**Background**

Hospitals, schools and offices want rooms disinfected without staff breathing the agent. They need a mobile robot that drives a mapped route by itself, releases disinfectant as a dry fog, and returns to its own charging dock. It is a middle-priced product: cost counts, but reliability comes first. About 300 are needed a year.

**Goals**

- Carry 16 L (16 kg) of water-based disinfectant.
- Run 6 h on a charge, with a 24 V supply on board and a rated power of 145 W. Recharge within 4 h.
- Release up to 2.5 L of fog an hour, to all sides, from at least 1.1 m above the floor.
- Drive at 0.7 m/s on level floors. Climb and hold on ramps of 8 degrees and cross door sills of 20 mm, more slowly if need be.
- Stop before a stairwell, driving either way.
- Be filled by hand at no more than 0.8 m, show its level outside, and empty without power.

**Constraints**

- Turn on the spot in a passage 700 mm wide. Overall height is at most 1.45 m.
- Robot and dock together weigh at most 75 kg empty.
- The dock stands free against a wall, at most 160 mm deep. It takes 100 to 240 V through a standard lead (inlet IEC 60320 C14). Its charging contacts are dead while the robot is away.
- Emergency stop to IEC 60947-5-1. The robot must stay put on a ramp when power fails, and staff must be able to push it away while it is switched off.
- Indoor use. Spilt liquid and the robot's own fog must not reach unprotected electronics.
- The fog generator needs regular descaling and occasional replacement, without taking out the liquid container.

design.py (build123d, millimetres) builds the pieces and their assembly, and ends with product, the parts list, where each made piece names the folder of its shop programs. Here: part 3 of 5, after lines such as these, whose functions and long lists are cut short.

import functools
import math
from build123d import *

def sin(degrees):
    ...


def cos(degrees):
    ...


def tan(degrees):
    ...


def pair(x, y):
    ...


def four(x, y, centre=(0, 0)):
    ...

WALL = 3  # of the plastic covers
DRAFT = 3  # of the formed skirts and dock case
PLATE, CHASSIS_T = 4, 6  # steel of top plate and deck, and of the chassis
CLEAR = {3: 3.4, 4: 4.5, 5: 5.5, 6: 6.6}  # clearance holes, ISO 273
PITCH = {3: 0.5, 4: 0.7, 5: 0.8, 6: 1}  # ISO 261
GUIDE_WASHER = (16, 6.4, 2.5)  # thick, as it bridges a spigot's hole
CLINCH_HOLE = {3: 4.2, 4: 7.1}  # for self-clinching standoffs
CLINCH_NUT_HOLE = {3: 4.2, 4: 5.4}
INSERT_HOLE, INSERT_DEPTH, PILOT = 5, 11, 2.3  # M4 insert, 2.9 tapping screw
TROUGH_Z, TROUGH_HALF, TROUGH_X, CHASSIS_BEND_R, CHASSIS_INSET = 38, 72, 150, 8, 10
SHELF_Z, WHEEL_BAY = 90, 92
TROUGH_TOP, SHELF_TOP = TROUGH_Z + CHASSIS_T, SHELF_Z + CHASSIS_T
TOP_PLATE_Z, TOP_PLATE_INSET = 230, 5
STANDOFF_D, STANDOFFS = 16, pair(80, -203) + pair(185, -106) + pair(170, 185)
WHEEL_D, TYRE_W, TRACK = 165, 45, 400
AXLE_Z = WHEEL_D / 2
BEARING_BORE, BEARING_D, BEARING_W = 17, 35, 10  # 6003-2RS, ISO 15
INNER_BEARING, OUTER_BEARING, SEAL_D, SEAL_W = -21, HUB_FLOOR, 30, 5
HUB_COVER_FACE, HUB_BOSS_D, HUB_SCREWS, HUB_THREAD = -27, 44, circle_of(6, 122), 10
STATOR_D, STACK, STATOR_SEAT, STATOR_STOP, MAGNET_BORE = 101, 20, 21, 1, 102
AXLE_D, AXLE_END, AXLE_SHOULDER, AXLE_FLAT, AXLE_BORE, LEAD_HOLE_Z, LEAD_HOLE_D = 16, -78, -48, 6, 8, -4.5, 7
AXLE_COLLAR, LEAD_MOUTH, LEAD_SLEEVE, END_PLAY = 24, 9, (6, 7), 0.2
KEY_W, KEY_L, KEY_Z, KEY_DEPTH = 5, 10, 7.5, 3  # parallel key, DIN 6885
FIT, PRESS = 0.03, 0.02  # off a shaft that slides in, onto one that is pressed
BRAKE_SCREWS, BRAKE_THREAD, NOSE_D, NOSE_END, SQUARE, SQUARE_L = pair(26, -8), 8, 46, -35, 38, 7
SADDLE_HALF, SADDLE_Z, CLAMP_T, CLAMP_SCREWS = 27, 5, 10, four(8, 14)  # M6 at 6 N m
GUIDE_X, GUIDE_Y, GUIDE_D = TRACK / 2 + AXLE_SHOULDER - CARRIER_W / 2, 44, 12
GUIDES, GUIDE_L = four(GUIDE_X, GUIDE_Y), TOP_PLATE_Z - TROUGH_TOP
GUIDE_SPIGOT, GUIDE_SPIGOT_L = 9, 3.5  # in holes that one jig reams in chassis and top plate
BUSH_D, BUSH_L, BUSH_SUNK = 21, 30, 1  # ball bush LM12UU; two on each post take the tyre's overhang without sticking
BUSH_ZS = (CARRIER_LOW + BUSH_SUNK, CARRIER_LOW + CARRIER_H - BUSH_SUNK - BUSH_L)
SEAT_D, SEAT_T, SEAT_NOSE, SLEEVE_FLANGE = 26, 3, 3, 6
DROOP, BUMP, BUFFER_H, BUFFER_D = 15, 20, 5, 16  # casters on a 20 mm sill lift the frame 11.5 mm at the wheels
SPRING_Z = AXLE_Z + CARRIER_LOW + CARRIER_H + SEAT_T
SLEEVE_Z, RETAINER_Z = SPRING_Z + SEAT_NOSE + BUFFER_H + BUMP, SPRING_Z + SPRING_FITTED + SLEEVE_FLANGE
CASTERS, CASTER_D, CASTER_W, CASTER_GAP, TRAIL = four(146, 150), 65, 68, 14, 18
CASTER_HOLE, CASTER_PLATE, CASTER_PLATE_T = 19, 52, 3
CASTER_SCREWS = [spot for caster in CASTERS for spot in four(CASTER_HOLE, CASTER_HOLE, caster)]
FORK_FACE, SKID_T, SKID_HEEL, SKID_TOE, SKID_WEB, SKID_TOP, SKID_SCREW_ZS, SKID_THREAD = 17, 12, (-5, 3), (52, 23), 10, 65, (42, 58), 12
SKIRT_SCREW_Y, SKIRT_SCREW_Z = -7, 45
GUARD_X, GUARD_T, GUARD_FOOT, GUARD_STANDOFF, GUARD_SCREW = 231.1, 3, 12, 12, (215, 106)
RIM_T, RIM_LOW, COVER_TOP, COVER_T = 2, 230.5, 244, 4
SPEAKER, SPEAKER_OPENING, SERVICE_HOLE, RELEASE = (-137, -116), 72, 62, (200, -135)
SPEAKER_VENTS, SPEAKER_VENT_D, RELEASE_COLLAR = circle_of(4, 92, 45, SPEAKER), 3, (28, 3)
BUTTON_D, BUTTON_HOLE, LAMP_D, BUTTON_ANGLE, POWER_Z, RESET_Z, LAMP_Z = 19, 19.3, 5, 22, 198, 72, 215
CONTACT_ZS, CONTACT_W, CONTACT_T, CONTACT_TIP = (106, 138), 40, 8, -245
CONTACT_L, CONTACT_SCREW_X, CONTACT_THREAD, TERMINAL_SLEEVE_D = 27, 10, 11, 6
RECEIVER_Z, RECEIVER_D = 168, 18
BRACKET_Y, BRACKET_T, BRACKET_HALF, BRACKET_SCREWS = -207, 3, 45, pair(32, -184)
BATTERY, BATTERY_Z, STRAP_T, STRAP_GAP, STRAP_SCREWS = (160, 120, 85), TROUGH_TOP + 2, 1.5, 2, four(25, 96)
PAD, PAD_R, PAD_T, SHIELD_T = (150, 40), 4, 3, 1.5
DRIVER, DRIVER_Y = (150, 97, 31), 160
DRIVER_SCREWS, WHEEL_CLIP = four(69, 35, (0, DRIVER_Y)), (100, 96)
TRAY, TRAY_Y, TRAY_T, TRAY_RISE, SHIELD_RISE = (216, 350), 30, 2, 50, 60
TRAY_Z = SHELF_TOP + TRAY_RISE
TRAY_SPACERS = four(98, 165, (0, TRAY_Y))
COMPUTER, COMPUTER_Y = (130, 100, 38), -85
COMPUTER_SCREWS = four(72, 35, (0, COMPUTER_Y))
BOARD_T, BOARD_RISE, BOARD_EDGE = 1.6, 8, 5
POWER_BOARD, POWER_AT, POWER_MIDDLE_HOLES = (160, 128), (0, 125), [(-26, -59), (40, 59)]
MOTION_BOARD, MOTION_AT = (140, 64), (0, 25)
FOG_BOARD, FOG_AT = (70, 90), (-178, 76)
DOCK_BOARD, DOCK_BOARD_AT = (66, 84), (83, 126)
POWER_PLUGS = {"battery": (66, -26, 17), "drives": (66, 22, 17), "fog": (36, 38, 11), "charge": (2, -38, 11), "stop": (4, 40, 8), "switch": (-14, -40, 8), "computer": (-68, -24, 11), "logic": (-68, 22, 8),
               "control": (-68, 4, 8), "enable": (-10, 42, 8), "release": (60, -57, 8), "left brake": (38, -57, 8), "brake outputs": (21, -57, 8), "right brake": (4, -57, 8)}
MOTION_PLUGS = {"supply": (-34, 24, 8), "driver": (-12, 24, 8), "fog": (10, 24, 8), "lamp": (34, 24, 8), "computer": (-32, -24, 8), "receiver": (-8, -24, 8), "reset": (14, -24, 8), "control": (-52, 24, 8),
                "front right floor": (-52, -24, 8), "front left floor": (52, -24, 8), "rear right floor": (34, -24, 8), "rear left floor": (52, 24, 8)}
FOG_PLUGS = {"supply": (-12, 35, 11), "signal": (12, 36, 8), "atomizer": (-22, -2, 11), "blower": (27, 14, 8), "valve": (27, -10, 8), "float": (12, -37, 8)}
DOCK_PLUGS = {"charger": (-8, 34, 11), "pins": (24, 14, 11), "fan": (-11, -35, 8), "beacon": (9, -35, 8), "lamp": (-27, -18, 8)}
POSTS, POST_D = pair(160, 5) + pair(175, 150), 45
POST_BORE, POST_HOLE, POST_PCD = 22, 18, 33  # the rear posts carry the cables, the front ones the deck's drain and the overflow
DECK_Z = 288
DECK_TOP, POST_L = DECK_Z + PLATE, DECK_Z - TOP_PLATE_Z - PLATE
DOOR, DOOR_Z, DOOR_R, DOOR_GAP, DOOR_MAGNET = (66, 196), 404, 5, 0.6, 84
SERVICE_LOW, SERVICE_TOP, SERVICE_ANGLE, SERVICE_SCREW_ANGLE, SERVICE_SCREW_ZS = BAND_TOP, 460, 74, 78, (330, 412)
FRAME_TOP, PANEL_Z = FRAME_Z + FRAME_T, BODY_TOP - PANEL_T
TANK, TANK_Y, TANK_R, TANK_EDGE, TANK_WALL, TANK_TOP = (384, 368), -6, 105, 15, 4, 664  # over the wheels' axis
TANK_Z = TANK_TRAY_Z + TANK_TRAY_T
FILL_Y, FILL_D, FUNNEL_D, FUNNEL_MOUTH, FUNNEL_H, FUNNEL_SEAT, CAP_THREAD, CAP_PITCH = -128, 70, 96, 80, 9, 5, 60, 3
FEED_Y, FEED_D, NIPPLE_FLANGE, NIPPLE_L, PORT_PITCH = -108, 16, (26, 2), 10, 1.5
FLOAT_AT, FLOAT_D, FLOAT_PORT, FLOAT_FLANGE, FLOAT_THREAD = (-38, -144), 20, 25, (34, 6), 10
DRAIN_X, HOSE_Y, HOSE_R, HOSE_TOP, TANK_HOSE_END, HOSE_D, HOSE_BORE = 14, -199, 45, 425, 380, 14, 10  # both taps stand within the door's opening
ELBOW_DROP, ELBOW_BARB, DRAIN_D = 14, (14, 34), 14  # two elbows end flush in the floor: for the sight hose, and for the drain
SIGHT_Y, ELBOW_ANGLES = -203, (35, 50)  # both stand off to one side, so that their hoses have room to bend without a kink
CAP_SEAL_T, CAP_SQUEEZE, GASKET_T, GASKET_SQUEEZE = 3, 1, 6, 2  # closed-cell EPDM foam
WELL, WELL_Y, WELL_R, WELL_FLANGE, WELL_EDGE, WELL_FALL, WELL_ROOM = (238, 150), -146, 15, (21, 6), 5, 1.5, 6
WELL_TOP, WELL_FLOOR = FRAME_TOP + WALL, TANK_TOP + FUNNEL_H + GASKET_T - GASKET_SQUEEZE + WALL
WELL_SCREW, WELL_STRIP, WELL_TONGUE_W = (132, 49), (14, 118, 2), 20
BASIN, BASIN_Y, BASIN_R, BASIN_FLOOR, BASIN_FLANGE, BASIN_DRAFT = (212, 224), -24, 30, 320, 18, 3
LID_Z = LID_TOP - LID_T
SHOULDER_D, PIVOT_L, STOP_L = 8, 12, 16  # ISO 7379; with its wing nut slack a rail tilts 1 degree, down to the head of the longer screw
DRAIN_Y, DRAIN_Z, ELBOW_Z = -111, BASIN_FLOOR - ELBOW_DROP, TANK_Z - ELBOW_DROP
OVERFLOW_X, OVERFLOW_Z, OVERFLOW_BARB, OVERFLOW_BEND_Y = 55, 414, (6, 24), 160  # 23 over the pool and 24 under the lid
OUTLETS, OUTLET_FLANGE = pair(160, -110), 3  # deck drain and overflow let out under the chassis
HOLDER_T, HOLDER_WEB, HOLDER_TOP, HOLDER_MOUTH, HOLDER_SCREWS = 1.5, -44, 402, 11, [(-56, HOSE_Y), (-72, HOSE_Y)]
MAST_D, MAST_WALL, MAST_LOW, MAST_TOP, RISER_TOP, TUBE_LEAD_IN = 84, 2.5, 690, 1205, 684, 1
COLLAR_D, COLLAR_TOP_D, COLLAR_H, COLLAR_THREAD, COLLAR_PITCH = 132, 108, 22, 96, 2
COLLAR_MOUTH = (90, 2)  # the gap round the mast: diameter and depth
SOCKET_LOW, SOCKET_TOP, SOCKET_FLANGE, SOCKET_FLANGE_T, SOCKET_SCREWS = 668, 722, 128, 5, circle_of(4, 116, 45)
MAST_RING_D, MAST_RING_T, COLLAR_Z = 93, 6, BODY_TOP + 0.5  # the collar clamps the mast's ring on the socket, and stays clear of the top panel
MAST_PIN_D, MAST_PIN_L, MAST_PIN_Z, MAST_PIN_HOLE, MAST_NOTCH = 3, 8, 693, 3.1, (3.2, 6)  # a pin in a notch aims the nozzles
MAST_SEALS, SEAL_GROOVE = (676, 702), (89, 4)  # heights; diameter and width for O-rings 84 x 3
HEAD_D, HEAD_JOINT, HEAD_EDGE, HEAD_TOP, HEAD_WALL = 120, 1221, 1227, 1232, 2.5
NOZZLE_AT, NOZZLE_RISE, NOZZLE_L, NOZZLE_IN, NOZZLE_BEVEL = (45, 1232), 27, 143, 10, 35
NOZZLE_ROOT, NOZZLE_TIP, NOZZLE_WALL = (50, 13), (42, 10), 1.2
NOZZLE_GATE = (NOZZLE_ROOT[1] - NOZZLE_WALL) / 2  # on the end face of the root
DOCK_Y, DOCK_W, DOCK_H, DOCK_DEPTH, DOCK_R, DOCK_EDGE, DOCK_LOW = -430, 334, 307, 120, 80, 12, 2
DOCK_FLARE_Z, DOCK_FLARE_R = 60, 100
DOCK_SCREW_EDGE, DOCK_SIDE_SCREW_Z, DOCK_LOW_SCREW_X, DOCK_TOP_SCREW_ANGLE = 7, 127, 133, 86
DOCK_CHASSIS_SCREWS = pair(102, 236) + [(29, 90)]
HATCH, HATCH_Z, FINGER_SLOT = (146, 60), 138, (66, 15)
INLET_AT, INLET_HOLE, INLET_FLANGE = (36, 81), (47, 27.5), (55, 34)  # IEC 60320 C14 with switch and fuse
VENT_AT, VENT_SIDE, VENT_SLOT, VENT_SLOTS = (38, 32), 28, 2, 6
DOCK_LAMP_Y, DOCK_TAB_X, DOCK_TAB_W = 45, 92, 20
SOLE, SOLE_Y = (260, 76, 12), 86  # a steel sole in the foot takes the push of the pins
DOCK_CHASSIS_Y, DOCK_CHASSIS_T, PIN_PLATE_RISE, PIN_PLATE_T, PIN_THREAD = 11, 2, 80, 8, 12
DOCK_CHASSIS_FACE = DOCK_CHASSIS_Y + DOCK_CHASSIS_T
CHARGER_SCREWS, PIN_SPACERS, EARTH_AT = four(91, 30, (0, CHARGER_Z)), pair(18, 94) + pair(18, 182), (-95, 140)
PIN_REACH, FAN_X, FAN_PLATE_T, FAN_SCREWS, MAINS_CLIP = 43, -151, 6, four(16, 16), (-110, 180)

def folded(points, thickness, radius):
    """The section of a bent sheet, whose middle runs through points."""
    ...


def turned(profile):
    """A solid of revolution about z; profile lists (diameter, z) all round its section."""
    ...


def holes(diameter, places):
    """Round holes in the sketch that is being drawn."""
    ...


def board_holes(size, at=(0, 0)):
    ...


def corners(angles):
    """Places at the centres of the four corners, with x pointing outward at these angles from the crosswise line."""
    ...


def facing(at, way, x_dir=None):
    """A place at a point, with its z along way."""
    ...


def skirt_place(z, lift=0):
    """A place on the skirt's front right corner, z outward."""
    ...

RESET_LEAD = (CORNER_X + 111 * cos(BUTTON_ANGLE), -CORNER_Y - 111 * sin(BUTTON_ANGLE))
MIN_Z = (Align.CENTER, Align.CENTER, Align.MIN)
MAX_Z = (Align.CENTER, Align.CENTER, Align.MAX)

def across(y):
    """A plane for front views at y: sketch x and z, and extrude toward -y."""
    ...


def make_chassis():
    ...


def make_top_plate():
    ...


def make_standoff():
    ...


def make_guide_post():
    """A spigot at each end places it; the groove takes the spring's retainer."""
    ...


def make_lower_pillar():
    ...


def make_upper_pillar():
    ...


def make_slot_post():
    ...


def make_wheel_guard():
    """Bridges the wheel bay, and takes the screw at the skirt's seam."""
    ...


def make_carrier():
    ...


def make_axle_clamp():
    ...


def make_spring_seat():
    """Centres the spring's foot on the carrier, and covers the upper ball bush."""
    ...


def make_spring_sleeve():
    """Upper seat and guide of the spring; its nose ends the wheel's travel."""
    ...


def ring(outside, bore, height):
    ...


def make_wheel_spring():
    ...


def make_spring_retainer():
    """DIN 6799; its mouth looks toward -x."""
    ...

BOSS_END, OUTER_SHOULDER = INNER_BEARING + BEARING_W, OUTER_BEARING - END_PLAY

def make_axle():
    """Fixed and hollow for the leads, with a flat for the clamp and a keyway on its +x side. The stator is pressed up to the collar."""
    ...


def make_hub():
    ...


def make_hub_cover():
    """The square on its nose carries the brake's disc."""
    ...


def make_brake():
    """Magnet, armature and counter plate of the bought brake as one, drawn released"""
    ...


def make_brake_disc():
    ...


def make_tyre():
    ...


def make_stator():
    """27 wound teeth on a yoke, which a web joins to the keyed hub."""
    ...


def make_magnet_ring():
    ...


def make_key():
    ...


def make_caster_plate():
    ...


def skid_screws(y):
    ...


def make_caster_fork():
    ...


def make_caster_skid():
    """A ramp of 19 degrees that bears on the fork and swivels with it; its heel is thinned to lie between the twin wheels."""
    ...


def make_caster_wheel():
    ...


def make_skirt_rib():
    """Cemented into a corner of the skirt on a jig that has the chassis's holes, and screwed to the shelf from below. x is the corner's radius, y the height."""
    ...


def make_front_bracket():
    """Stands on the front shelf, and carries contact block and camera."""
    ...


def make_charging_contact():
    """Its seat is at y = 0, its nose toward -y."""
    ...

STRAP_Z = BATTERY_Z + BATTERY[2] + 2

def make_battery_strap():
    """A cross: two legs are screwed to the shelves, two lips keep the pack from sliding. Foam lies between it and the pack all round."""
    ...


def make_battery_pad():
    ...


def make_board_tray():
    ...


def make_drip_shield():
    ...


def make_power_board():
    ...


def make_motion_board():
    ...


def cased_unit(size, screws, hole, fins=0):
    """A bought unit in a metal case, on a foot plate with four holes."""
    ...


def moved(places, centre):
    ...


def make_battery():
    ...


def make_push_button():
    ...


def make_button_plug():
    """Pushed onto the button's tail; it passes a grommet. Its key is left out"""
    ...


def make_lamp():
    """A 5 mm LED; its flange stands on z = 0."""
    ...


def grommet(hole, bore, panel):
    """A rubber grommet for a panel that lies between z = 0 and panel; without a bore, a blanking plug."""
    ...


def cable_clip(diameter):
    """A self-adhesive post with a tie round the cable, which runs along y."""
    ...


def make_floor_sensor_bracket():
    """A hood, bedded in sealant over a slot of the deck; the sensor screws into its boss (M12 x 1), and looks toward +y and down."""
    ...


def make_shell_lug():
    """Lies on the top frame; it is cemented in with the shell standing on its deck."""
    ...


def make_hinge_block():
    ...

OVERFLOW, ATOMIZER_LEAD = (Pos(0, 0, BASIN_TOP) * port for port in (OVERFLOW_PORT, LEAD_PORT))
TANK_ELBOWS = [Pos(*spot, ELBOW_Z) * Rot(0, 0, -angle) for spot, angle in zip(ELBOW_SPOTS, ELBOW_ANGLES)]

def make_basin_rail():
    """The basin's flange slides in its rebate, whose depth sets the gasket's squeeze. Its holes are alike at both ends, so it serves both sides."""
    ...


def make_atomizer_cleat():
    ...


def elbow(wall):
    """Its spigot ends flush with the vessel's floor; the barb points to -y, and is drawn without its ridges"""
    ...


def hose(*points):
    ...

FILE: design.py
def make_tank_hose():
    return hose((TANK_ELBOWS[1] * Pos(0, -ELBOW_BARB[0])).position, (DRAIN_X, HOSE_Y, ELBOW_Z), (DRAIN_X, HOSE_Y, TANK_HOSE_END))


def make_sight_hose():
    """Rises behind the level window; the liquid stands in it as in the tank, and carries a ball."""
    return hose((TANK_ELBOWS[0] * Pos(0, -ELBOW_BARB[0])).position, (0, SIGHT_Y, ELBOW_Z), (0, SIGHT_Y, FRAME_TOP))


def down_to_outlet(side):
    """The way of a hose through a front post, and over the brake to the shelf."""
    return [(*POSTS[side], 190), (*OUTLETS[side], 165), (*OUTLETS[side], SHELF_TOP + OUTLET_FLANGE)]


def make_overflow_hose():
    """Falls all the way, from the basin's rear wall round the end of the left rail."""
    start, (x, y), fall = (OVERFLOW * Pos(0, 0, OVERFLOW_BARB[0])).position, POSTS[1], 12
    z = start.Z - (OVERFLOW_BEND_Y - start.Y) * tan(BASIN_DRAFT)
    return hose(start, (OVERFLOW_X, OVERFLOW_BEND_Y, z), (x, OVERFLOW_BEND_Y, z - fall), (x, y, z - 3 * fall), *down_to_outlet(1))


def make_deck_hose():
    return hose((*POSTS[0], DECK_Z), *down_to_outlet(0))


def make_spring_clip():
    """Two fingers open it by its ears."""
    with BuildPart() as part:
        with BuildSketch():
            Circle(HOSE_D / 2 + 0.5)
            with PolarLocations(HOSE_D / 2 + 4, 2, 60, 120):
                Rectangle(9, 0.7)
            Circle(HOSE_D / 2 - 0.2, mode=Mode.SUBTRACT)
        extrude(amount=8)
    return part.part


def make_overflow_barb():
    """Its shoulder lies on the basin's wall at z = 0; drawn without its ridges"""
    root, tip = OVERFLOW_BARB
    return turned([(7, -WALL), (DRAIN_D - 0.1, -WALL), (DRAIN_D - 0.1, 0), (20, 0), (20, root), (HOSE_BORE, root), (HOSE_BORE, tip), (7, tip)])


def make_overflow_outlet():
    """Its flange lies on the shelf at z = 0. The duckbill inside, which keeps the fog in, and the barb's ridges are left out"""
    return turned([(7, -18), (12, -18), (12, -14), (FEED_D, -14), (FEED_D, 0), (22, 0), (22, OUTLET_FLANGE), (HOSE_BORE, OUTLET_FLANGE), (HOSE_BORE, 21), (7, 21)])


def make_vent_plug():
    return turned([(2, -10), (HOSE_BORE - 1, -10), (HOSE_BORE, -9), (HOSE_BORE, 0), (18, 0), (18, 2), (2, 2)])


def make_level_ball():
    with BuildPart() as part:
        Sphere(HOSE_BORE / 2 - 1)
    return part.part


TAP_Z, TAP_HANDLE = 15, (26, 7, 7)


def make_drain_valve():
    """A lug stops the handle at shut and at open. The barb is drawn without its ridges"""
    stop = TAP_HANDLE[1] / 2 + 0.05
    with BuildPart() as part:
        add(turned([(7, -18), (HOSE_BORE, -18), (HOSE_BORE, 0), (22, 0), (22, 30), (12, 30), (12, 46), (7, 46)]))
        with Locations((stop, 0, TAP_Z - stop)):
            Box(5, 17, 5, align=(Align.MIN, Align.MAX, Align.MAX))
        with Locations(facing((0, 6, TAP_Z), (0, -1, 0))):
            Cylinder(6, 24, align=MIN_Z, mode=Mode.SUBTRACT)
    return part.part


def make_drain_tap():
    """The valve's plug and handle, about the stem's axis z; drawn shut."""
    with BuildPart() as part:
        with Locations((0, 0, -6)):
            Cylinder(5.95, 19, align=MIN_Z)
        with Locations((0, 0, 13)):
            Box(*TAP_HANDLE, align=MIN_Z)
        Cylinder(3.5, 14, rotation=(0, 90, 0), mode=Mode.SUBTRACT)
    return part.part


def make_hose_holder():
    """Each drain hose is pinched through its mouth; to drain, it is pulled forward and led out of the door."""
    foot, top, web = DECK_TOP + HOLDER_T / 2, HOLDER_TOP, HOLDER_WEB
    with BuildPart() as part:
        with BuildSketch(across(HOSE_Y)):
            add(folded([(HOLDER_SCREWS[1][0] - 8, foot), (web, foot), (web, top), (DRAIN_X + HOSE_D, top)], HOLDER_T, HOLDER_T))
        extrude(amount=15, both=True)
        with BuildSketch():
            with Locations(*pair(DRAIN_X, HOSE_Y)):
                Circle(HOSE_D / 2)
                Rectangle(HOLDER_MOUTH, 20, align=(Align.CENTER, Align.MAX))
            with Locations(*HOLDER_SCREWS):
                Circle(CLEAR[4] / 2)
        extrude(amount=top + 2, mode=Mode.SUBTRACT)
    return part.part


# ======== Mast and head

def fog_tube(length, end):
    """A tube with a lead-in for the O-ring at its lower (0) or upper (-1) end."""
    with BuildPart() as part:
        add(ring(MAST_D, MAST_D - 2 * MAST_WALL, length))
        chamfer(part.edges().filter_by(GeomType.CIRCLE).group_by(Axis.Z)[end].sort_by(SortBy.RADIUS)[-1], TUBE_LEAD_IN)
    return part.part


def make_riser():
    return fog_tube(RISER_TOP - LID_Z, -1)


def make_mast():
    with BuildPart() as part:
        add(fog_tube(MAST_TOP - MAST_LOW, 0))
        with BuildSketch(Plane.YZ):
            SlotOverall(2 * MAST_NOTCH[1], MAST_NOTCH[0], rotation=90)
        extrude(amount=MAST_D, mode=Mode.SUBTRACT)
    return part.part


MAST_RING_OUTSIDE = [(MAST_RING_D, 0), (MAST_RING_D, MAST_RING_T - 0.5), (MAST_RING_D - 1, MAST_RING_T)]
MAST_RING_INSIDE = [(MAST_D + 0.1, 0), (MAST_D + 0.1, MAST_RING_T - 0.5), (MAST_D + 1, MAST_RING_T)]


def make_mast_ring():
    """Cemented onto the mast, against a gauge sleeve on its foot; another is the riser's flange."""
    return turned(MAST_RING_OUTSIDE + MAST_RING_INSIDE[::-1])


SOCKET_BORE = MAST_D + 0.4
SOCKET_OUTSIDE = [(COLLAR_THREAD - 2, SOCKET_LOW), (COLLAR_THREAD, SOCKET_LOW + 1), (COLLAR_THREAD, FRAME_TOP), (SOCKET_FLANGE, FRAME_TOP), (SOCKET_FLANGE, FRAME_TOP + SOCKET_FLANGE_T), (106, FRAME_TOP + SOCKET_FLANGE_T), (106, PANEL_Z),
                  (COLLAR_THREAD, PANEL_Z), (COLLAR_THREAD, SOCKET_TOP - 1.5), (COLLAR_THREAD - 3, SOCKET_TOP)]
SOCKET_INSIDE = [(SOCKET_BORE + 2, SOCKET_LOW), (SOCKET_BORE, SOCKET_LOW + 2), (SOCKET_BORE, RISER_TOP + 2), (MAST_D - 2 * MAST_WALL, RISER_TOP + 2), (MAST_D - 2 * MAST_WALL, MAST_LOW - 1), (SOCKET_BORE, MAST_LOW - 1),
                 (SOCKET_BORE, SOCKET_TOP - 2), (SOCKET_BORE + 2, SOCKET_TOP)]
THREAD_RELIEF = (COLLAR_THREAD - 3, PANEL_Z, PANEL_Z + 4)
COLLAR_OUTSIDE = [(COLLAR_D, 0), (COLLAR_D, 4), (COLLAR_TOP_D + 2, COLLAR_H - 0.5), (COLLAR_TOP_D - 2, COLLAR_H)]
COLLAR_RELIEF = (COLLAR_THREAD + 1, 12.5, SOCKET_TOP + MAST_RING_T - COLLAR_Z)
COLLAR_INSIDE = [(COLLAR_THREAD, 0), (COLLAR_THREAD, COLLAR_RELIEF[1]), (COLLAR_RELIEF[0], COLLAR_RELIEF[1]), (COLLAR_RELIEF[0], COLLAR_RELIEF[2]), (MAST_D + 2, COLLAR_RELIEF[2]),
                 (MAST_D + 2, COLLAR_H - COLLAR_MOUTH[1]), (COLLAR_MOUTH[0], COLLAR_H - COLLAR_MOUTH[1]), (COLLAR_MOUTH[0], COLLAR_H)]


def make_mast_socket():
    """Joins riser and mast, each sealed by an O-ring; the collar screws onto its top (M96 x 2)."""
    with BuildPart() as part:
        add(turned(SOCKET_OUTSIDE + SOCKET_INSIDE[::-1]))
        diameter, low, top = THREAD_RELIEF
        add(turned([(diameter, low), (100, low), (100, top), (diameter, top)]), mode=Mode.SUBTRACT)
        with Locations(*[(0, 0, z) for z in MAST_SEALS]):
            Cylinder(SEAL_GROOVE[0] / 2, SEAL_GROOVE[1], mode=Mode.SUBTRACT)
        with Locations(*[(x, y, FRAME_TOP) for x, y in SOCKET_SCREWS]):
            Cylinder(CLEAR[4] / 2, 3 * SOCKET_FLANGE_T, mode=Mode.SUBTRACT)
        with Locations(facing((0, 0, MAST_PIN_Z), (1, 0, 0))):
            Cylinder(MAST_PIN_HOLE / 2, MAST_D, align=MIN_Z, mode=Mode.SUBTRACT)
    return part.part


def make_collar():
    return turned(COLLAR_OUTSIDE + COLLAR_INSIDE[::-1])


BOWL_SPIGOT, BOWL_RIM, BOWL_LIP = MAST_D - 2 * MAST_WALL - 0.1, HEAD_JOINT - MAST_TOP, HEAD_D - 2 * HEAD_WALL - 0.1
BOWL_OUTSIDE = [(BOWL_SPIGOT - 1.5, -16), (BOWL_SPIGOT, -14), (BOWL_SPIGOT, 0), (MAST_D - 1, 0), (HEAD_D, BOWL_RIM - 1), (HEAD_D, BOWL_RIM), (BOWL_LIP, BOWL_RIM), (BOWL_LIP, BOWL_RIM + 3)]
BOWL_INSIDE = [(BOWL_SPIGOT - 2 * HEAD_WALL, -16), (BOWL_SPIGOT - 2 * HEAD_WALL, 1), (BOWL_LIP - 4, BOWL_RIM - 1), (BOWL_LIP - 4, BOWL_RIM + 3)]

def make_head_bowl():
    return turned(BOWL_OUTSIDE + BOWL_INSIDE[::-1])


def nozzle_oval(along, grow=0):
    """Half axes of the nozzle, along its length from the head's sleeve."""
    share = (along + NOZZLE_IN) / (NOZZLE_L + NOZZLE_IN)
    return [(root + (tip - root) * share) / 2 + grow for root, tip in zip(NOZZLE_ROOT, NOZZLE_TIP)]


def oval_tube(start, end, grow):
    with BuildPart() as part:
        for along in start, end:
            with BuildSketch(Plane.XY.offset(along)):
                Ellipse(*nozzle_oval(along, grow))
        loft()
    return part.part


NOZZLE_MOUTH = Plane((0, 0, NOZZLE_L), (1, 0, 0), (0, sin(NOZZLE_BEVEL), cos(NOZZLE_BEVEL)))
NOZZLES = [Rot(0, 0, 45 + 90 * k) * facing((NOZZLE_AT[0], 0, NOZZLE_AT[1] - HEAD_JOINT), (cos(NOZZLE_RISE), 0, sin(NOZZLE_RISE)), (0, 1, 0)) for k in range(4)]


def nozzle_blank():
    """The nozzle without its bore; the mouth is bevelled, so that it opens upward."""
    with BuildPart() as part:
        add(oval_tube(-NOZZLE_IN, NOZZLE_L + 6, 0))
        split(bisect_by=NOZZLE_MOUTH, keep=Keep.BOTTOM)
    return part.part


def make_nozzle():
    with BuildPart() as part:
        add(nozzle_blank())
        add(oval_tube(-NOZZLE_IN - 1, NOZZLE_L + 7, -NOZZLE_WALL), mode=Mode.SUBTRACT)
    return part.part


def make_head_cap():
    """A shallow dome with four oval sleeves, which key the nozzles."""
    edge, top, radius = HEAD_EDGE - HEAD_JOINT, HEAD_TOP - HEAD_JOINT, HEAD_D / 2
    with BuildPart() as part:
        with BuildSketch(Plane.XZ):
            with BuildLine():
                TangentArc((0, top), (radius - 1.5, edge + 1), tangent=(1, 0))
                Polyline((radius - 1.5, edge + 1), (radius, edge - 0.5), (radius, 0), (radius - HEAD_WALL, 0), (radius - HEAD_WALL, edge - 1.5))
                TangentArc((0, top - HEAD_WALL), (radius - HEAD_WALL, edge - 1.5), tangent=(1, 0))
                Line((0, top - HEAD_WALL), (0, top))
            make_face()
        revolve(axis=Axis.Z)
        with Locations(*NOZZLES):
            add(oval_tube(-17, 3, 2.2))
            add(oval_tube(-17.5, 0, -NOZZLE_WALL), mode=Mode.SUBTRACT)
            with Locations((0, -NOZZLE_GATE, -NOZZLE_IN)):
                Box(6, 2, 1.6, mode=Mode.SUBTRACT)  # room for the stub of the nozzle's gate
        with BuildSketch(*[Plane(place).offset(-NOZZLE_IN) for place in NOZZLES]):
            Ellipse(*nozzle_oval(-NOZZLE_IN, 0.15))
        extrude(amount=40, mode=Mode.SUBTRACT)
    return part.part


# ======== Dock

def dock_outline(inset, low):
    with BuildSketch() as sketch:
        with Locations((0, low)):
            Rectangle(DOCK_W - 2 * inset, DOCK_H - inset - low, align=(Align.CENTER, Align.MIN))
        fillet(sketch.vertices().group_by(Axis.Y)[-1], DOCK_R - inset)
    return sketch.sketch


@functools.cache
def dock_hood(inset, start, low):
    """The dock's case as a solid, from y = start and z = low: drafted sides, and a front that flares out to the foot."""
    front, radius = DOCK_DEPTH - inset, DOCK_FLARE_R + inset
    toe = DOCK_DEPTH + DOCK_FLARE_R - math.sqrt(radius**2 - (DOCK_FLARE_Z - low) ** 2)
    with BuildPart() as part:
        with BuildSketch(Plane((0, start, 0), (-1, 0, 0), (0, 1, 0))):
            add(dock_outline(inset + (start - WALL) * tan(DRAFT), low - 15))
        extrude(amount=toe + 10)
        draft(part.faces().filter_by(lambda face: face.bounding_box().size.Y > 1 and face.center().Z > 0), Plane((0, start, 0), (-1, 0, 0), (0, 1, 0)), DRAFT)
        with BuildSketch(Plane.YZ.offset(-DOCK_W)):
            with BuildLine():
                Polyline((toe, low), (start - 5, low), (start - 5, DOCK_H + 10), (front, DOCK_H + 10), (front, DOCK_FLARE_Z))
                TangentArc((front, DOCK_FLARE_Z), (toe, low), tangent=(0, -1))
            make_face()
        extrude(amount=2 * DOCK_W, mode=Mode.INTERSECT)
        rim = part.edges().filter_by(lambda edge: edge.bounding_box().min.Y > front - 0.1 and edge.bounding_box().max.Z > low + 1)
        fillet(rim.filter_by(lambda edge: abs(edge.center().X) > 1 or edge.center().Z > DOCK_H / 2), DOCK_EDGE - inset)
    return part.part


def vent_slots():
    """The hexagonal vent, three rhombs of parallel slots: the two ends (y, z) of each."""
    slots, margin = [], 2
    for turn in 0, 120, 240:
        along, up = Vector(cos(turn + 180), sin(turn + 180)), Vector(cos(turn + 60), sin(turn + 60))
        for k in range(VENT_SLOTS):
            row = up * (margin + 0.5 + k * (VENT_SIDE - 2 * margin) / (VENT_SLOTS - 1))
            slots.append([(VENT_AT[0] - (row + along * s).X, VENT_AT[1] + (row + along * s).Y) for s in (margin + 0.5, VENT_SIDE - 1)])
    return slots


DOCK_FRONT_HOLES = {CONTACT_ZS[0]: 10, CONTACT_ZS[1]: 10, RECEIVER_Z: 14}


def make_dock_case():
    with BuildPart() as part:
        add(dock_hood(0, WALL + 0.2, -5))
        add(dock_hood(WALL, 0, -10), mode=Mode.SUBTRACT)
        split(bisect_by=Plane.XY.offset(DOCK_LOW))
        with BuildSketch(Plane.YZ.offset(-DOCK_W / 2 - 1)):
            with Locations(INLET_AT):
                RectangleRounded(*INLET_HOLE, 2)
            for start, end in vent_slots():
                SlotCenterPoint((Vector(start) + Vector(end)) / 2, end, VENT_SLOT)
        extrude(amount=10, mode=Mode.SUBTRACT)
        for z, diameter in DOCK_FRONT_HOLES.items():
            with Locations((0, DOCK_DEPTH, z)):
                Cylinder(diameter / 2, 4 * WALL, rotation=(90, 0, 0), mode=Mode.SUBTRACT)
        with Locations((0, DOCK_LAMP_Y, DOCK_H)):
            Cylinder(LAMP_D / 2, 20, mode=Mode.SUBTRACT)
    return part.part


def make_dock_floor():
    """Its two tabs place the back."""
    depth, half = DOCK_DEPTH + 9, DOCK_W / 2 - WALL
    with BuildPart() as part:
        with BuildSketch() as outline:
            Trapezoid(2 * half, depth, 90 - DRAFT, align=(Align.CENTER, Align.MIN))
            fillet(outline.vertices().group_by(Axis.Y)[-1], DOCK_EDGE)
            with Locations(*pair(DOCK_TAB_X, 0)):
                Rectangle(DOCK_TAB_W, 2 * WALL)
        extrude(amount=WALL)
    return part.part


def make_dock_sole():
    with BuildPart() as part:
        with BuildSketch():
            RectangleRounded(*SOLE[:2], 6)
        extrude(amount=SOLE[2])
    return part.part


# Each boss: x and z of its screw, and the angle at which the wall lies from it; the lower two stand on the floor
DOCK_TOP_SCREW = (DOCK_W / 2 - DOCK_R + (DOCK_R - DOCK_SCREW_EDGE) * cos(DOCK_TOP_SCREW_ANGLE), DOCK_H - DOCK_R + (DOCK_R - DOCK_SCREW_EDGE) * sin(DOCK_TOP_SCREW_ANGLE))
DOCK_BOSSES = list(zip(pair(DOCK_LOW_SCREW_X, DOCK_LOW + DOCK_SCREW_EDGE) + pair(DOCK_W / 2 - DOCK_SCREW_EDGE, DOCK_SIDE_SCREW_Z) + pair(DOCK_TOP_SCREW[0], DOCK_TOP_SCREW[1] - 0.2),
                       (90, 90, 180, 0, 180 - DOCK_TOP_SCREW_ANGLE, DOCK_TOP_SCREW_ANGLE)))
BOSS_L, BOSS_T = 14, 10


def make_dock_boss():
    half = DOCK_SCREW_EDGE - WALL
    with BuildPart() as part:
        with BuildSketch():
            Polygon((-half, 0), (half, 0), (half - BOSS_L * tan(DRAFT), BOSS_L), (-half, BOSS_L), align=None)
        extrude(amount=BOSS_T / 2, both=True)
        Cylinder(PILOT / 2, 2 * BOSS_L, rotation=(90, 0, 0), mode=Mode.SUBTRACT)
    return part.part


def make_dock_back():
    with BuildPart() as part:
        with BuildSketch():
            add(dock_outline(0, DOCK_LOW))
            with Locations((0, HATCH_Z)):
                RectangleRounded(*HATCH, 2, mode=Mode.SUBTRACT)
            with Locations((0, HATCH_Z + HATCH[1] / 2)):
                RectangleRounded(FINGER_SLOT[0], 2 * FINGER_SLOT[1], 1.5, mode=Mode.SUBTRACT)
            with Locations(*pair(DOCK_TAB_X, DOCK_LOW)):
                Rectangle(DOCK_TAB_W + 2 * DOOR_GAP, 2 * WALL + 0.4, mode=Mode.SUBTRACT)
            holes(CLEAR[3], [spot for spot, _ in DOCK_BOSSES] + DOCK_CHASSIS_SCREWS)
        extrude(amount=WALL)
    return part.part


def make_dock_hatch():
    with BuildPart() as part:
        with BuildSketch():
            RectangleRounded(HATCH[0] - 2 * DOOR_GAP, HATCH[1] - 2 * DOOR_GAP, 1.5)
        extrude(amount=WALL)
    return part.part


def make_dock_chassis():
    """Earthed; it bars the way from hatch and finger slot to the mains."""
    with BuildPart() as part:
        with BuildSketch():
            with Locations((0, 180)):
                RectangleRounded(244, 210, 10)
            holes(CLINCH_HOLE[3], DOCK_CHASSIS_SCREWS + board_holes(DOCK_BOARD, DOCK_BOARD_AT))
            holes(CLINCH_NUT_HOLE[3], CHARGER_SCREWS)
            holes(CLINCH_NUT_HOLE[4], PIN_SPACERS + [EARTH_AT])
        extrude(amount=DOCK_CHASSIS_T)
    return part.part


def make_pin_plate():
    """Insulates the charging pins; they and the beacon are held in it by nuts (M12 x 1)."""
    with BuildPart() as part:
        with BuildSketch():
            with Locations((0, HATCH_Z)):
                RectangleRounded(54, 104, 5)
            holes(PIN_THREAD + 0.3, [(0, z) for z in DOCK_FRONT_HOLES])
            holes(CLEAR[4], PIN_SPACERS)
        extrude(amount=PIN_PLATE_T)
    return part.part


def make_fan_plate():
    with BuildPart() as part:
        with BuildSketch():
            Rectangle(46, 2 * (VENT_AT[1] - DOCK_LOW - WALL))
            Circle(18, mode=Mode.SUBTRACT)
            holes(PILOT, FAN_SCREWS)
        extrude(amount=FAN_PLATE_T)
    return part.part


def make_dock_fan():
    with BuildPart() as part:
        with BuildSketch():
            RectangleRounded(40, 40, 3)
            Circle(19, mode=Mode.SUBTRACT)
            holes(CLEAR[3], FAN_SCREWS)
            Circle(10)
            with PolarLocations(14, 7):
                Rectangle(12, 3, rotation=25)
        extrude(amount=10)
    return part.part


def make_mains_inlet():
    """Snaps into the wall, whose outer face is z = 0; the socket is toward +x, the rocker toward -x."""
    with BuildPart() as part:
        with BuildSketch():
            RectangleRounded(*INLET_FLANGE, 2)
        extrude(amount=2)
        with BuildSketch():
            RectangleRounded(INLET_HOLE[0] - 0.6, INLET_HOLE[1] - 0.2, 2)
        extrude(amount=-30)
        with BuildSketch(Plane.YZ):
            for side in -1, 1:
                Polygon(*[(side * y, z) for y, z in ((13, -WALL - 0.1), (INLET_HOLE[1] / 2 + 0.5, -WALL - 0.1), (13, -12))][::-side], align=None)
        extrude(amount=5, both=True)
        with BuildSketch(Plane.XY.offset(2)):
            with Locations((12, 0)):
                RectangleRounded(17, 24, 3)
        extrude(amount=-16, mode=Mode.SUBTRACT)
        with Locations((10, -7, -14), (14, 0, -14), (10, 7, -14)):
            Box(4, 2, 12, align=MIN_Z)
        with Locations((-14, 0, 2)):
            Box(11, 18, 4, rotation=(10, 0, 0))
    return part.part


def make_charging_pin():
    """A sprung plunger in a threaded barrel, whose shoulder is z = 0; drawn as one, at the outer end of its stroke"""
    return turned([(0, -26), (4, -26), (4, -18), (12, -18), (12, 0), (16, 0), (16, 4), (12, 4), (12, 14), (8, 14), (8, PIN_REACH - 2), (5, PIN_REACH), (0, PIN_REACH)])


def make_ring_terminal():
    """Its barrel points to -y."""
    with BuildPart() as part:
        with BuildSketch():
            Circle(4)
            Rectangle(4, 8, align=(Align.CENTER, Align.MAX))
            Circle(2.15, mode=Mode.SUBTRACT)
        extrude(amount=0.8)
        with Locations((0, -7, 2.2)):
            Cylinder(2.2, 8, rotation=(90, 0, 0), align=MIN_Z)
    return part.part


def make_beacon():
    return turned([(0, -14), (12, -14), (12, 0), (16, 0), (16, 4), (13, 4), (13, 19), (0, 20)])


# ======== Standard parts

def screw(diameter, length, head, high, socket):
    with BuildPart() as part:
        crown = [(head, high * 0.2), (head * 0.8, high * 0.7), (head * 0.45, high)] if high < diameter * 0.9 else [(head, high * 0.9), (head * 0.9, high)]
        add(turned([(0, -length), (diameter * 0.8, -length), (diameter, diameter * 0.1 - length), (diameter, 0), (head, 0), *crown, (0, high)]))
        with BuildSketch(Plane.XY.offset(high)):
            RegularPolygon(socket / 2, 6, major_radius=False)
        extrude(amount=-high * 0.55, mode=Mode.SUBTRACT)
    return part.part


@functools.cache
def button_screw(diameter, length):
    """ISO 7380"""
    return screw(diameter, length, *{3: (5.7, 1.65, 2), 4: (7.6, 2.2, 2.5), 5: (9.5, 2.75, 3), 6: (10.5, 3.3, 4)}[diameter])


def hexagon_screw(length):
    """ISO 4017, M4"""
    with BuildPart() as part:
        with BuildSketch():
            RegularPolygon(3.5, 6, major_radius=False)
        extrude(amount=2.8)
        Cylinder(2, length, align=MAX_Z)
    return part.part


def shoulder_screw(length):
    """ISO 7379, M6; its shoulder ends at z = 0, and the thread points to -z."""
    with BuildPart() as part:
        add(turned([(0, -11), (6, -11), (6, 0), (SHOULDER_D, 0), (SHOULDER_D, length), (13, length), (13, length + 5.5), (0, length + 5.5)]))
        with BuildSketch(Plane.XY.offset(length + 5.5)):
            RegularPolygon(2, 6, major_radius=False)
        extrude(amount=-3.3, mode=Mode.SUBTRACT)
    return part.part


def wing_nut():
    """DIN 315, M6"""
    with BuildPart() as part:
        Cone(6, 4.8, 7.8, align=MIN_Z)
        with BuildSketch(Plane.XZ):
            half = [(5, 2.5), (11.4, 7.2), (15, 13.8), (10.2, 15.6), (4, 7.8)]
            Polygon(*half, *[(-x, z) for x, z in half[::-1]], align=None)
        extrude(amount=1.2, both=True)
        Cylinder(3, 8, align=MIN_Z, mode=Mode.SUBTRACT)
    return part.part


@functools.cache
def tapping_screw(length):
    with BuildPart() as part:
        add(turned([(0, -length), (0.6, -length), (2.9, 2.3 - length), (2.9, 0), (5.5, 0), (5.5, 1.4), (3.6, 2.4), (0, 2.4)]))
        with Locations((0, 0, 2.4)), PolarLocations(0, 2, angular_range=180):
            Box(3, 0.7, 2.4, mode=Mode.SUBTRACT)
    return part.part


@functools.cache
def hexagon(flats, height, bore, stud=0):
    """A nut; with stud, a spacer with a male thread under it."""
    with BuildPart() as part:
        with BuildSketch():
            RegularPolygon(flats / 2, 6, major_radius=False)
        extrude(amount=height)
        with Locations((0, 0, height)):
            Cylinder(bore / 2, 12 if stud else height, align=MAX_Z, mode=Mode.SUBTRACT)
        if stud:
            Cylinder(bore / 2, stud, align=MAX_Z)
    return part.part


def disc(diameter, height):
    with BuildPart() as part:
        Cylinder(diameter / 2, height, align=MIN_Z)
    return part.part


def block(*size):
    with BuildPart() as part:
        Box(*size, align=MIN_Z)
    return part.part


def o_ring(bore, cord):
    with BuildPart() as part:
        Torus((bore + cord) / 2, cord / 2)
    return part.part


@functools.cache
def clinch_nut(diameter):
    shank, (body, high) = CLINCH_NUT_HOLE[diameter], {3: (6.3, 1.5), 4: (7.9, 2)}[diameter]
    return turned([(diameter, -0.9), (shank, -0.9), (shank, 0), (body, 0), (body, high), (diameter, high)])


# ======== Places

def on(places, z):
    """Upright at these places; a screw there points down."""
    return [Pos(x, y, z) for x, y in places]


def under(places, z):
    """Upside down at these places; a screw there points up."""
    return [Pos(x, y, z) * Rot(180, 0, 0) for x, y in places]


def forward(x, y, z):
    """z toward -y, and y up."""
    return Pos(x, y, z) * Rot(90, 0, 0)


def rearward(x, y, z):
    """z toward +y, and y up."""
    return facing((x, y, z), (0, 1, 0), (-1, 0, 0))


SIDES = ("right", "left")  # the robot's own: its right is at -x
WHEELS = [facing((side * TRACK / 2, 0, AXLE_Z), (side, 0, 0), (0, 0, 1)) for side in (-1, 1)]
CARRIERS = on(pair(GUIDE_X, 0), AXLE_Z)
GUARDS = [Rot(0, 0, 180), Rot(0, 0, 0)]
TOP_PLATE_TOP, TRAY_TOP = TOP_PLATE_Z + PLATE, TRAY_Z + TRAY_T
SHIELD_Z, BOARD_Z, FOG_BOARD_Z = TRAY_TOP + SHIELD_RISE, TRAY_Z + BOARD_RISE, DECK_TOP + BOARD_RISE
BASE_BOARD_HOLES = board_holes(POWER_BOARD, POWER_AT) + board_holes(MOTION_BOARD, MOTION_AT)
SKIRT_SCREW_X = GUARD_X + GUARD_STANDOFF + WALL + 0.5
CAP_Z = TANK_TOP + FUNNEL_SEAT + CAP_SEAL_T - CAP_SQUEEZE
BUTTONS = [skirt_place(POWER_Z), skirt_place(RESET_Z), Pos(*RELEASE, COVER_TOP + RELEASE_COLLAR[1])]
HEAD = Pos(0, 0, HEAD_JOINT)
TERMINALS = [rearward(x, BRACKET_Y, z) for z in CONTACT_ZS for x in (-CONTACT_SCREW_X, CONTACT_SCREW_X)]
CHARGE_LUGS = [TERMINALS[0] * Rot(0, 0, 180), TERMINALS[3]]
VALVES = [Pos(-DRAIN_X, HOSE_Y, HOSE_TOP), Pos(DRAIN_X, HOSE_Y, TANK_HOSE_END) * Rot(0, 180, 0)]  # the basin's and the tank's
TAPS = [place * forward(0, 0, TAP_Z) for place in VALVES]
HOSE_CLAMPS = [forward(-DRAIN_X, DRAIN_Y - 21, DRAIN_Z), VALVES[0] * Pos(0, 0, -13), TANK_ELBOWS[1] * forward(0, -21, 0), VALVES[1] * Pos(0, 0, -13), TANK_ELBOWS[0] * forward(0, -21, 0),
               Pos(*POSTS[0], DECK_Z - 13), *on(OUTLETS, SHELF_TOP + 9)]
HATCH_BOSSES = [place * Pos(0, 0, z) * Rot(turn, 0, 0) for place, turn in zip(corners([SERVICE_SCREW_ANGLE])[2:], (180, 0)) for z in SERVICE_SCREW_ZS]
WELL_STRIPS = [Pos(side * WELL_SCREW[0], WELL_Y, WELL_TOP + WELL_STRIP[2] / 2) * Rot(0, 90 - 90 * side, 0) for side in (-1, 1)]
FLOAT_Z = TANK_Z - FLOAT_FLANGE[1]
DOCK = Pos(0, DOCK_Y, 0)
DOCK_BOARD_PLACE = DOCK * rearward(DOCK_BOARD_AT[0], DOCK_CHASSIS_Y + BOARD_RISE, DOCK_BOARD_AT[1])
PIN_PLATE_Y = DOCK_CHASSIS_FACE + PIN_PLATE_RISE + PIN_PLATE_T
INLET = DOCK * Pos(-DOCK_W / 2 + (INLET_AT[0] - WALL) * tan(DRAFT), *INLET_AT) * Rot(0, 0, -DRAFT) * facing((0, 0, 0), (-1, 0, 0), (0, 1, 0))
EARTH = DOCK * rearward(EARTH_AT[0], DOCK_CHASSIS_FACE, EARTH_AT[1])
FAN = DOCK * facing((FAN_X, *VENT_AT), (1, 0, 0), (0, 1, 0))
DOCK_LAMP = DOCK * Pos(0, DOCK_LAMP_Y, DOCK_H - WALL - 1.2 - (DOCK_LAMP_Y - WALL) * tan(DRAFT))


# ======== Harness

def plug(place, plugs, name, lane):
    """The top of a plug, and the point over it where its lead turns off, lane above the board."""
    x, y, high = plugs[name]
    return [tuple((place * Pos(x, y, z)).position) for z in (BOARD_T + high, lane)]


def power(name, z):
    return plug(Pos(*POWER_AT, BOARD_Z), POWER_PLUGS, name, z - BOARD_Z)


def motion(name, z):
    return plug(Pos(*MOTION_AT, BOARD_Z), MOTION_PLUGS, name, z - BOARD_Z)


def fog(name, z):
    return plug(Pos(*FOG_AT, FOG_BOARD_Z), FOG_PLUGS, name, z - FOG_BOARD_Z)


def dock(name, y):
    return plug(DOCK_BOARD_PLACE, DOCK_PLUGS, name, y - DOCK_CHASSIS_Y - BOARD_RISE)


def in_dock(*points):
    return [(x, DOCK_Y + y, z) for x, y, z in points]


def behind(z, *depths):
    return [tuple(skirt_place(z, -depth).position) for depth in depths]


def lead(diameter, colour, points, body="frame", first=None):
    """A cable along points, with each corner bent to three diameters and a little more; it starts on the body first."""
    points = [Vector(p) for p in points]
    ways = [(b - a).normalized() for a, b in zip(points, points[1:])]
    through = [(points[0], ways[0])]
    for corner, before, after in zip(points[1:], ways, ways[1:]):
        cut = 3.1 * diameter * tan(before.get_angle(after) / 2)
        through += [(corner - before * cut, before), (corner + after * cut, after)]
    through.append((points[-1], ways[-1]))
    return {"d": diameter, "finish": f"{colour} rubber", "through": [[first if first and k < 2 else body, list(p), list(way)] for k, (p, way) in enumerate(through)]}


def twin(points, body="frame"):
    """The red and the black wire of a part with two leads, side by side."""
    points, wires = [Vector(p) for p in points], []
    ends = {0: (points[1] - points[0]).normalized(), len(points) - 1: (points[-1] - points[-2]).normalized()}
    for colour, side in ("red", Vector(-1.2, -0.7, -0.7)), ("black", Vector(1.2, 0.7, 0.7)):
        wires.append(lead(1.5, colour, [p + side - (ends[k] * side.dot(ends[k]) if k in ends else Vector()) for k, p in enumerate(points)], body))
    return wires


def copies(name, last, first=1):
    return [f"{name}-{k}" for k in range(first, last + 1)]


def put(names, way=(0, 0, 1), travel=60, **more):
    return {"put": [names] if isinstance(names, str) else names, "from": list(way), "travel": travel, **more}


def group(name, first, *steps):
    return {"group": name, "steps": [{"put": [first]}, *steps]}


def made(material, finish, *threads):
    return {"material": material, "finish": finish, **({"threads": list(threads)} if threads else {})}


def bought(name, finish=None, grams=None, material=None, threads=()):
    given = {"bought": name, "finish": finish, "grams": grams, "material": material, "threads": list(threads)}
    return {key: value for key, value in given.items() if value}


def thread(diameter, start, end, at=(0, 0), male=False, pitch=None):
    return {"male": male, "d": diameter, "pitch": pitch or PITCH[diameter], "from": [*at, start], "to": [*at, end]}


if __name__ == "__main__":
    m3, m4_short, m4, m6 = button_screw(3, 6), button_screw(4, 8), button_screw(4, 12), button_screw(6, 16)
    insert, terminal, clip, board_standoff = ring(INSERT_HOLE, 4, -8), make_ring_terminal(), cable_clip(6), ring(CLINCH_HOLE[3], 3, BOARD_RISE)
    inner_ring, outer_ring, buffer, magnet, small_magnet = ring(22.8, BEARING_BORE, BEARING_W), ring(BEARING_D, 23.3, BEARING_W), ring(BUFFER_D, GUIDE_D - 0.3, BUFFER_H), disc(12, 8), disc(6, 8)
    standoff, guide_post, slot_post, lower_pillar, upper_pillar, rail = make_standoff(), make_guide_post(), make_slot_post(), make_lower_pillar(), make_upper_pillar(), make_basin_rail()
    guard, carrier, clamp, seat, sleeve, spring = make_wheel_guard(), make_carrier(), make_axle_clamp(), make_spring_seat(), make_spring_sleeve(), make_wheel_spring()
    axle, hub, hub_cover, tyre, stator, magnet_ring, key = make_axle(), make_hub(), make_hub_cover(), make_tyre(), make_stator(), make_magnet_ring(), make_key()
    caster_plate, caster_fork, caster_wheel, skid = make_caster_plate(), make_caster_fork(), make_caster_wheel(), make_caster_skid()
    brake, brake_disc, retainer, sensor_bracket, button_plug = make_brake(), make_brake_disc(), make_spring_retainer(), make_floor_sensor_bracket(), make_button_plug()
    drain_valve, drain_tap, tank_elbow = make_drain_valve(), make_drain_tap(), elbow(TANK_WALL)
    rib, contact, pad, button, lamp, lug, hinge_block = make_skirt_rib(), make_charging_contact(), make_battery_pad(), make_push_button(), make_lamp(), make_shell_lug(), make_hinge_block()
    cleat, nozzle, boss, pin = make_atomizer_cleat(), make_nozzle(), make_dock_boss(), make_charging_pin()
    assembly = Compound(children=[
        Pos(0, 0, 0) * make_chassis(),  # Chassis-1
        *[p * standoff for p in on(STANDOFFS, SHELF_TOP)],  # Standoff
        *[p * guide_post for p in on(GUIDES, TROUGH_TOP - GUIDE_SPIGOT_L)],  # Guide post
        *[p * m6 for p in under(STANDOFFS, SHELF_Z) + under(GUIDES, TROUGH_Z - GUIDE_WASHER[2]) + on(STANDOFFS, TOP_PLATE_TOP) + on(GUIDES, TOP_PLATE_TOP + GUIDE_WASHER[2])],  # Frame screw
        *[p * ring(*GUIDE_WASHER) for p in under(GUIDES, TROUGH_Z) + on(GUIDES, TOP_PLATE_TOP)],  # Guide washer
        Pos(0, 0, TOP_PLATE_Z) * make_top_plate(),  # Top plate-1
        *[p * guard for p in GUARDS],  # Wheel guard
        *[p * m4_short for p in on(four(*GUARD_SCREW), SHELF_TOP + GUARD_T)],  # Guard screw
        *[facing((side * GUARD_X, SKIRT_SCREW_Y, SKIRT_SCREW_Z), (side, 0, 0)) * ring(CLINCH_HOLE[3], 3, GUARD_STANDOFF) for side in (-1, 1)],  # Guard standoff
        *[p * caster_plate for p in on(CASTERS, SHELF_Z)],  # Caster plate
        *[p * caster_fork for p in on(CASTERS, SHELF_Z)],  # Caster fork
        *[facing((x, y - TRAIL, CASTER_D / 2), (1, 0, 0)) * caster_wheel for x, y in CASTERS],  # Caster wheel
        *[p * skid for p in on(CASTERS, SHELF_Z)],  # Caster skid
        *[p * q * button_screw(4, 20) for p in on(CASTERS, SHELF_Z) for q in skid_screws(FORK_FACE + SKID_WEB)],  # Skid screw
        *[p * button_screw(5, 20) for p in on(CASTER_SCREWS, SHELF_TOP)],  # Caster screw
        *[p * hexagon(8, 6.2, 5) for p in under(CASTER_SCREWS, SHELF_Z - CASTER_PLATE_T)],  # Caster nut
        *[p * carrier for p in CARRIERS],  # Carrier
        *[p * Pos(0, 0, AXLE_FLAT) * clamp for p in CARRIERS],  # Axle clamp
        *[p * q * button_screw(6, 20) for p in CARRIERS for q in on(CLAMP_SCREWS, AXLE_FLAT + CLAMP_T)],  # Clamp screw
        *[p * ring(BUSH_D - FIT, GUIDE_D + FIT, BUSH_L) for z in BUSH_ZS for p in on(GUIDES, AXLE_Z + z)],  # Guide bush
        *[p * seat for p in on(GUIDES, SPRING_Z - SEAT_T)],  # Spring seat
        *[p * spring for p in on(GUIDES, SPRING_Z)],  # Wheel spring
        *[p * sleeve for p in on(GUIDES, SLEEVE_Z)],  # Spring sleeve
        *[p * retainer for p in on(GUIDES, RETAINER_Z)],  # Spring retainer
        *[p * ring(SEAT_D, GUIDE_D - 0.3, BUFFER_H) for p in on(GUIDES, TROUGH_TOP)],  # Droop buffer
        *[p * buffer for p in on(GUIDES, SLEEVE_Z - BUFFER_H)],  # Bump buffer
        *[p * brake for p in WHEELS],  # Brake
        *[p * brake_disc for p in WHEELS],  # Brake disc
        *[p * q * button_screw(5, 35) for p in WHEELS for q in under([spot[::-1] for spot in BRAKE_SCREWS], AXLE_END)],  # Brake screw
        *[p * axle for p in WHEELS],  # Axle
        *[p * Pos(STATOR_SEAT / 2 - KEY_DEPTH, 0, KEY_Z) * key for p in WHEELS],  # Stator key
        *[p * facing((AXLE_COLLAR / 2 - 1, 0, LEAD_HOLE_Z), (-1, 0, 0)) * ring(LEAD_HOLE_D - 0.1, *LEAD_SLEEVE) for p in WHEELS],  # Lead bush
        *[p * stator for p in WHEELS],  # Motor stator
        *[p * Pos(0, 0, -STACK / 2 + 0.4) * ring(59.9, 32, BOARD_T) for p in WHEELS],  # Encoder board

        *[p * Pos(0, 0, BOSS_END - 3) * ring(56, HUB_BOSS_D, 3) for p in WHEELS],  # Encoder ring
        *[p * magnet_ring for p in WHEELS],  # Motor rotor
        *[p * Pos(0, 0, z) * inner_ring for p in WHEELS for z in (INNER_BEARING, OUTER_BEARING)],  # Bearing inner ring
        *[p * Pos(0, 0, z) * outer_ring for p in WHEELS for z in (INNER_BEARING, OUTER_BEARING)],  # Bearing outer ring
        *[p * Pos(0, 0, NOSE_END + 0.5) * ring(SEAL_D, BEARING_BORE + 0.1, SEAL_W) for p in WHEELS],  # Lip seal
        *[p * hub for p in WHEELS],  # Hub
        *[p * hub_cover for p in WHEELS],  # Hub cover
        *[p * q * m4 for p in WHEELS for q in under(HUB_SCREWS, HUB_COVER_FACE)],  # Hub screw
        *[p * tyre for p in WHEELS],  # Tyre
        *[p * pad for p in on([(0, -34), (0, 34)], TROUGH_TOP) + on([(0, 0)], STRAP_Z - PAD_T)],  # Battery pad
        Pos(0, 0, BATTERY_Z) * make_battery(),  # Battery-1
        Pos(0, 0, 0) * make_battery_strap(),  # Battery strap-1
        *[Rot(0, 0, 90 * k) * forward(0, BATTERY[1 - k % 2] / 2 + STRAP_GAP, STRAP_Z - 11) * block(40, 14, PAD_T) for k in range(4)],  # Strap pad
        *[p * m4_short for p in on(STRAP_SCREWS, SHELF_TOP + STRAP_T)],  # Strap screw
        Pos(0, DRIVER_Y, SHELF_TOP) * cased_unit(DRIVER, moved(DRIVER_SCREWS, (0, DRIVER_Y)), CLEAR[4], 13),  # Motor driver-1
        *[p * m4_short for p in on(DRIVER_SCREWS, SHELF_TOP + 2)],  # Driver screw
        *[p * hexagon(7, TRAY_RISE, 4, 6) for p in on(TRAY_SPACERS, SHELF_TOP)],  # Tray spacer
        Pos(0, 0, TRAY_Z) * make_board_tray(),  # Board tray-1
        *[p * board_standoff for p in on(BASE_BOARD_HOLES, TRAY_Z)],  # Board standoff
        Pos(*POWER_AT, BOARD_Z) * make_power_board(),  # Power board-1
        Pos(*MOTION_AT, BOARD_Z) * make_motion_board(),  # Motion board-1
        *[p * m3 for p in on(BASE_BOARD_HOLES, BOARD_Z + BOARD_T)],  # Board screw
        *[p * clinch_nut(4) for p in under(COMPUTER_SCREWS, TRAY_Z)],  # Tray nut
        Pos(0, COMPUTER_Y, TRAY_TOP) * cased_unit(COMPUTER, moved(COMPUTER_SCREWS, (0, COMPUTER_Y)), CLEAR[4], 15),  # Computer-1
        *[p * m4_short for p in on(COMPUTER_SCREWS, TRAY_TOP + 2)],  # Computer screw
        *[p * hexagon(7, SHIELD_RISE, 4, 8) for p in on(TRAY_SPACERS, TRAY_TOP)],  # Shield spacer
        Pos(0, 0, SHIELD_Z) * make_drip_shield(),  # Drip shield-1
        *[p * hexagon_screw(8) for p in on(TRAY_SPACERS, SHIELD_Z + SHIELD_T)],  # Shield screw
        Pos(*RESET_LEAD, SHELF_Z) * grommet(POST_HOLE, 12, CHASSIS_T),  # Shelf grommet-1
        *[p * clip for p in on(pair(*WHEEL_CLIP), SHELF_TOP) + [DOCK * rearward(MAINS_CLIP[0], DOCK_CHASSIS_FACE, MAINS_CLIP[1])]],  # Cable clip
        Pos(0, 0, 0) * make_front_bracket(),  # Front bracket-1
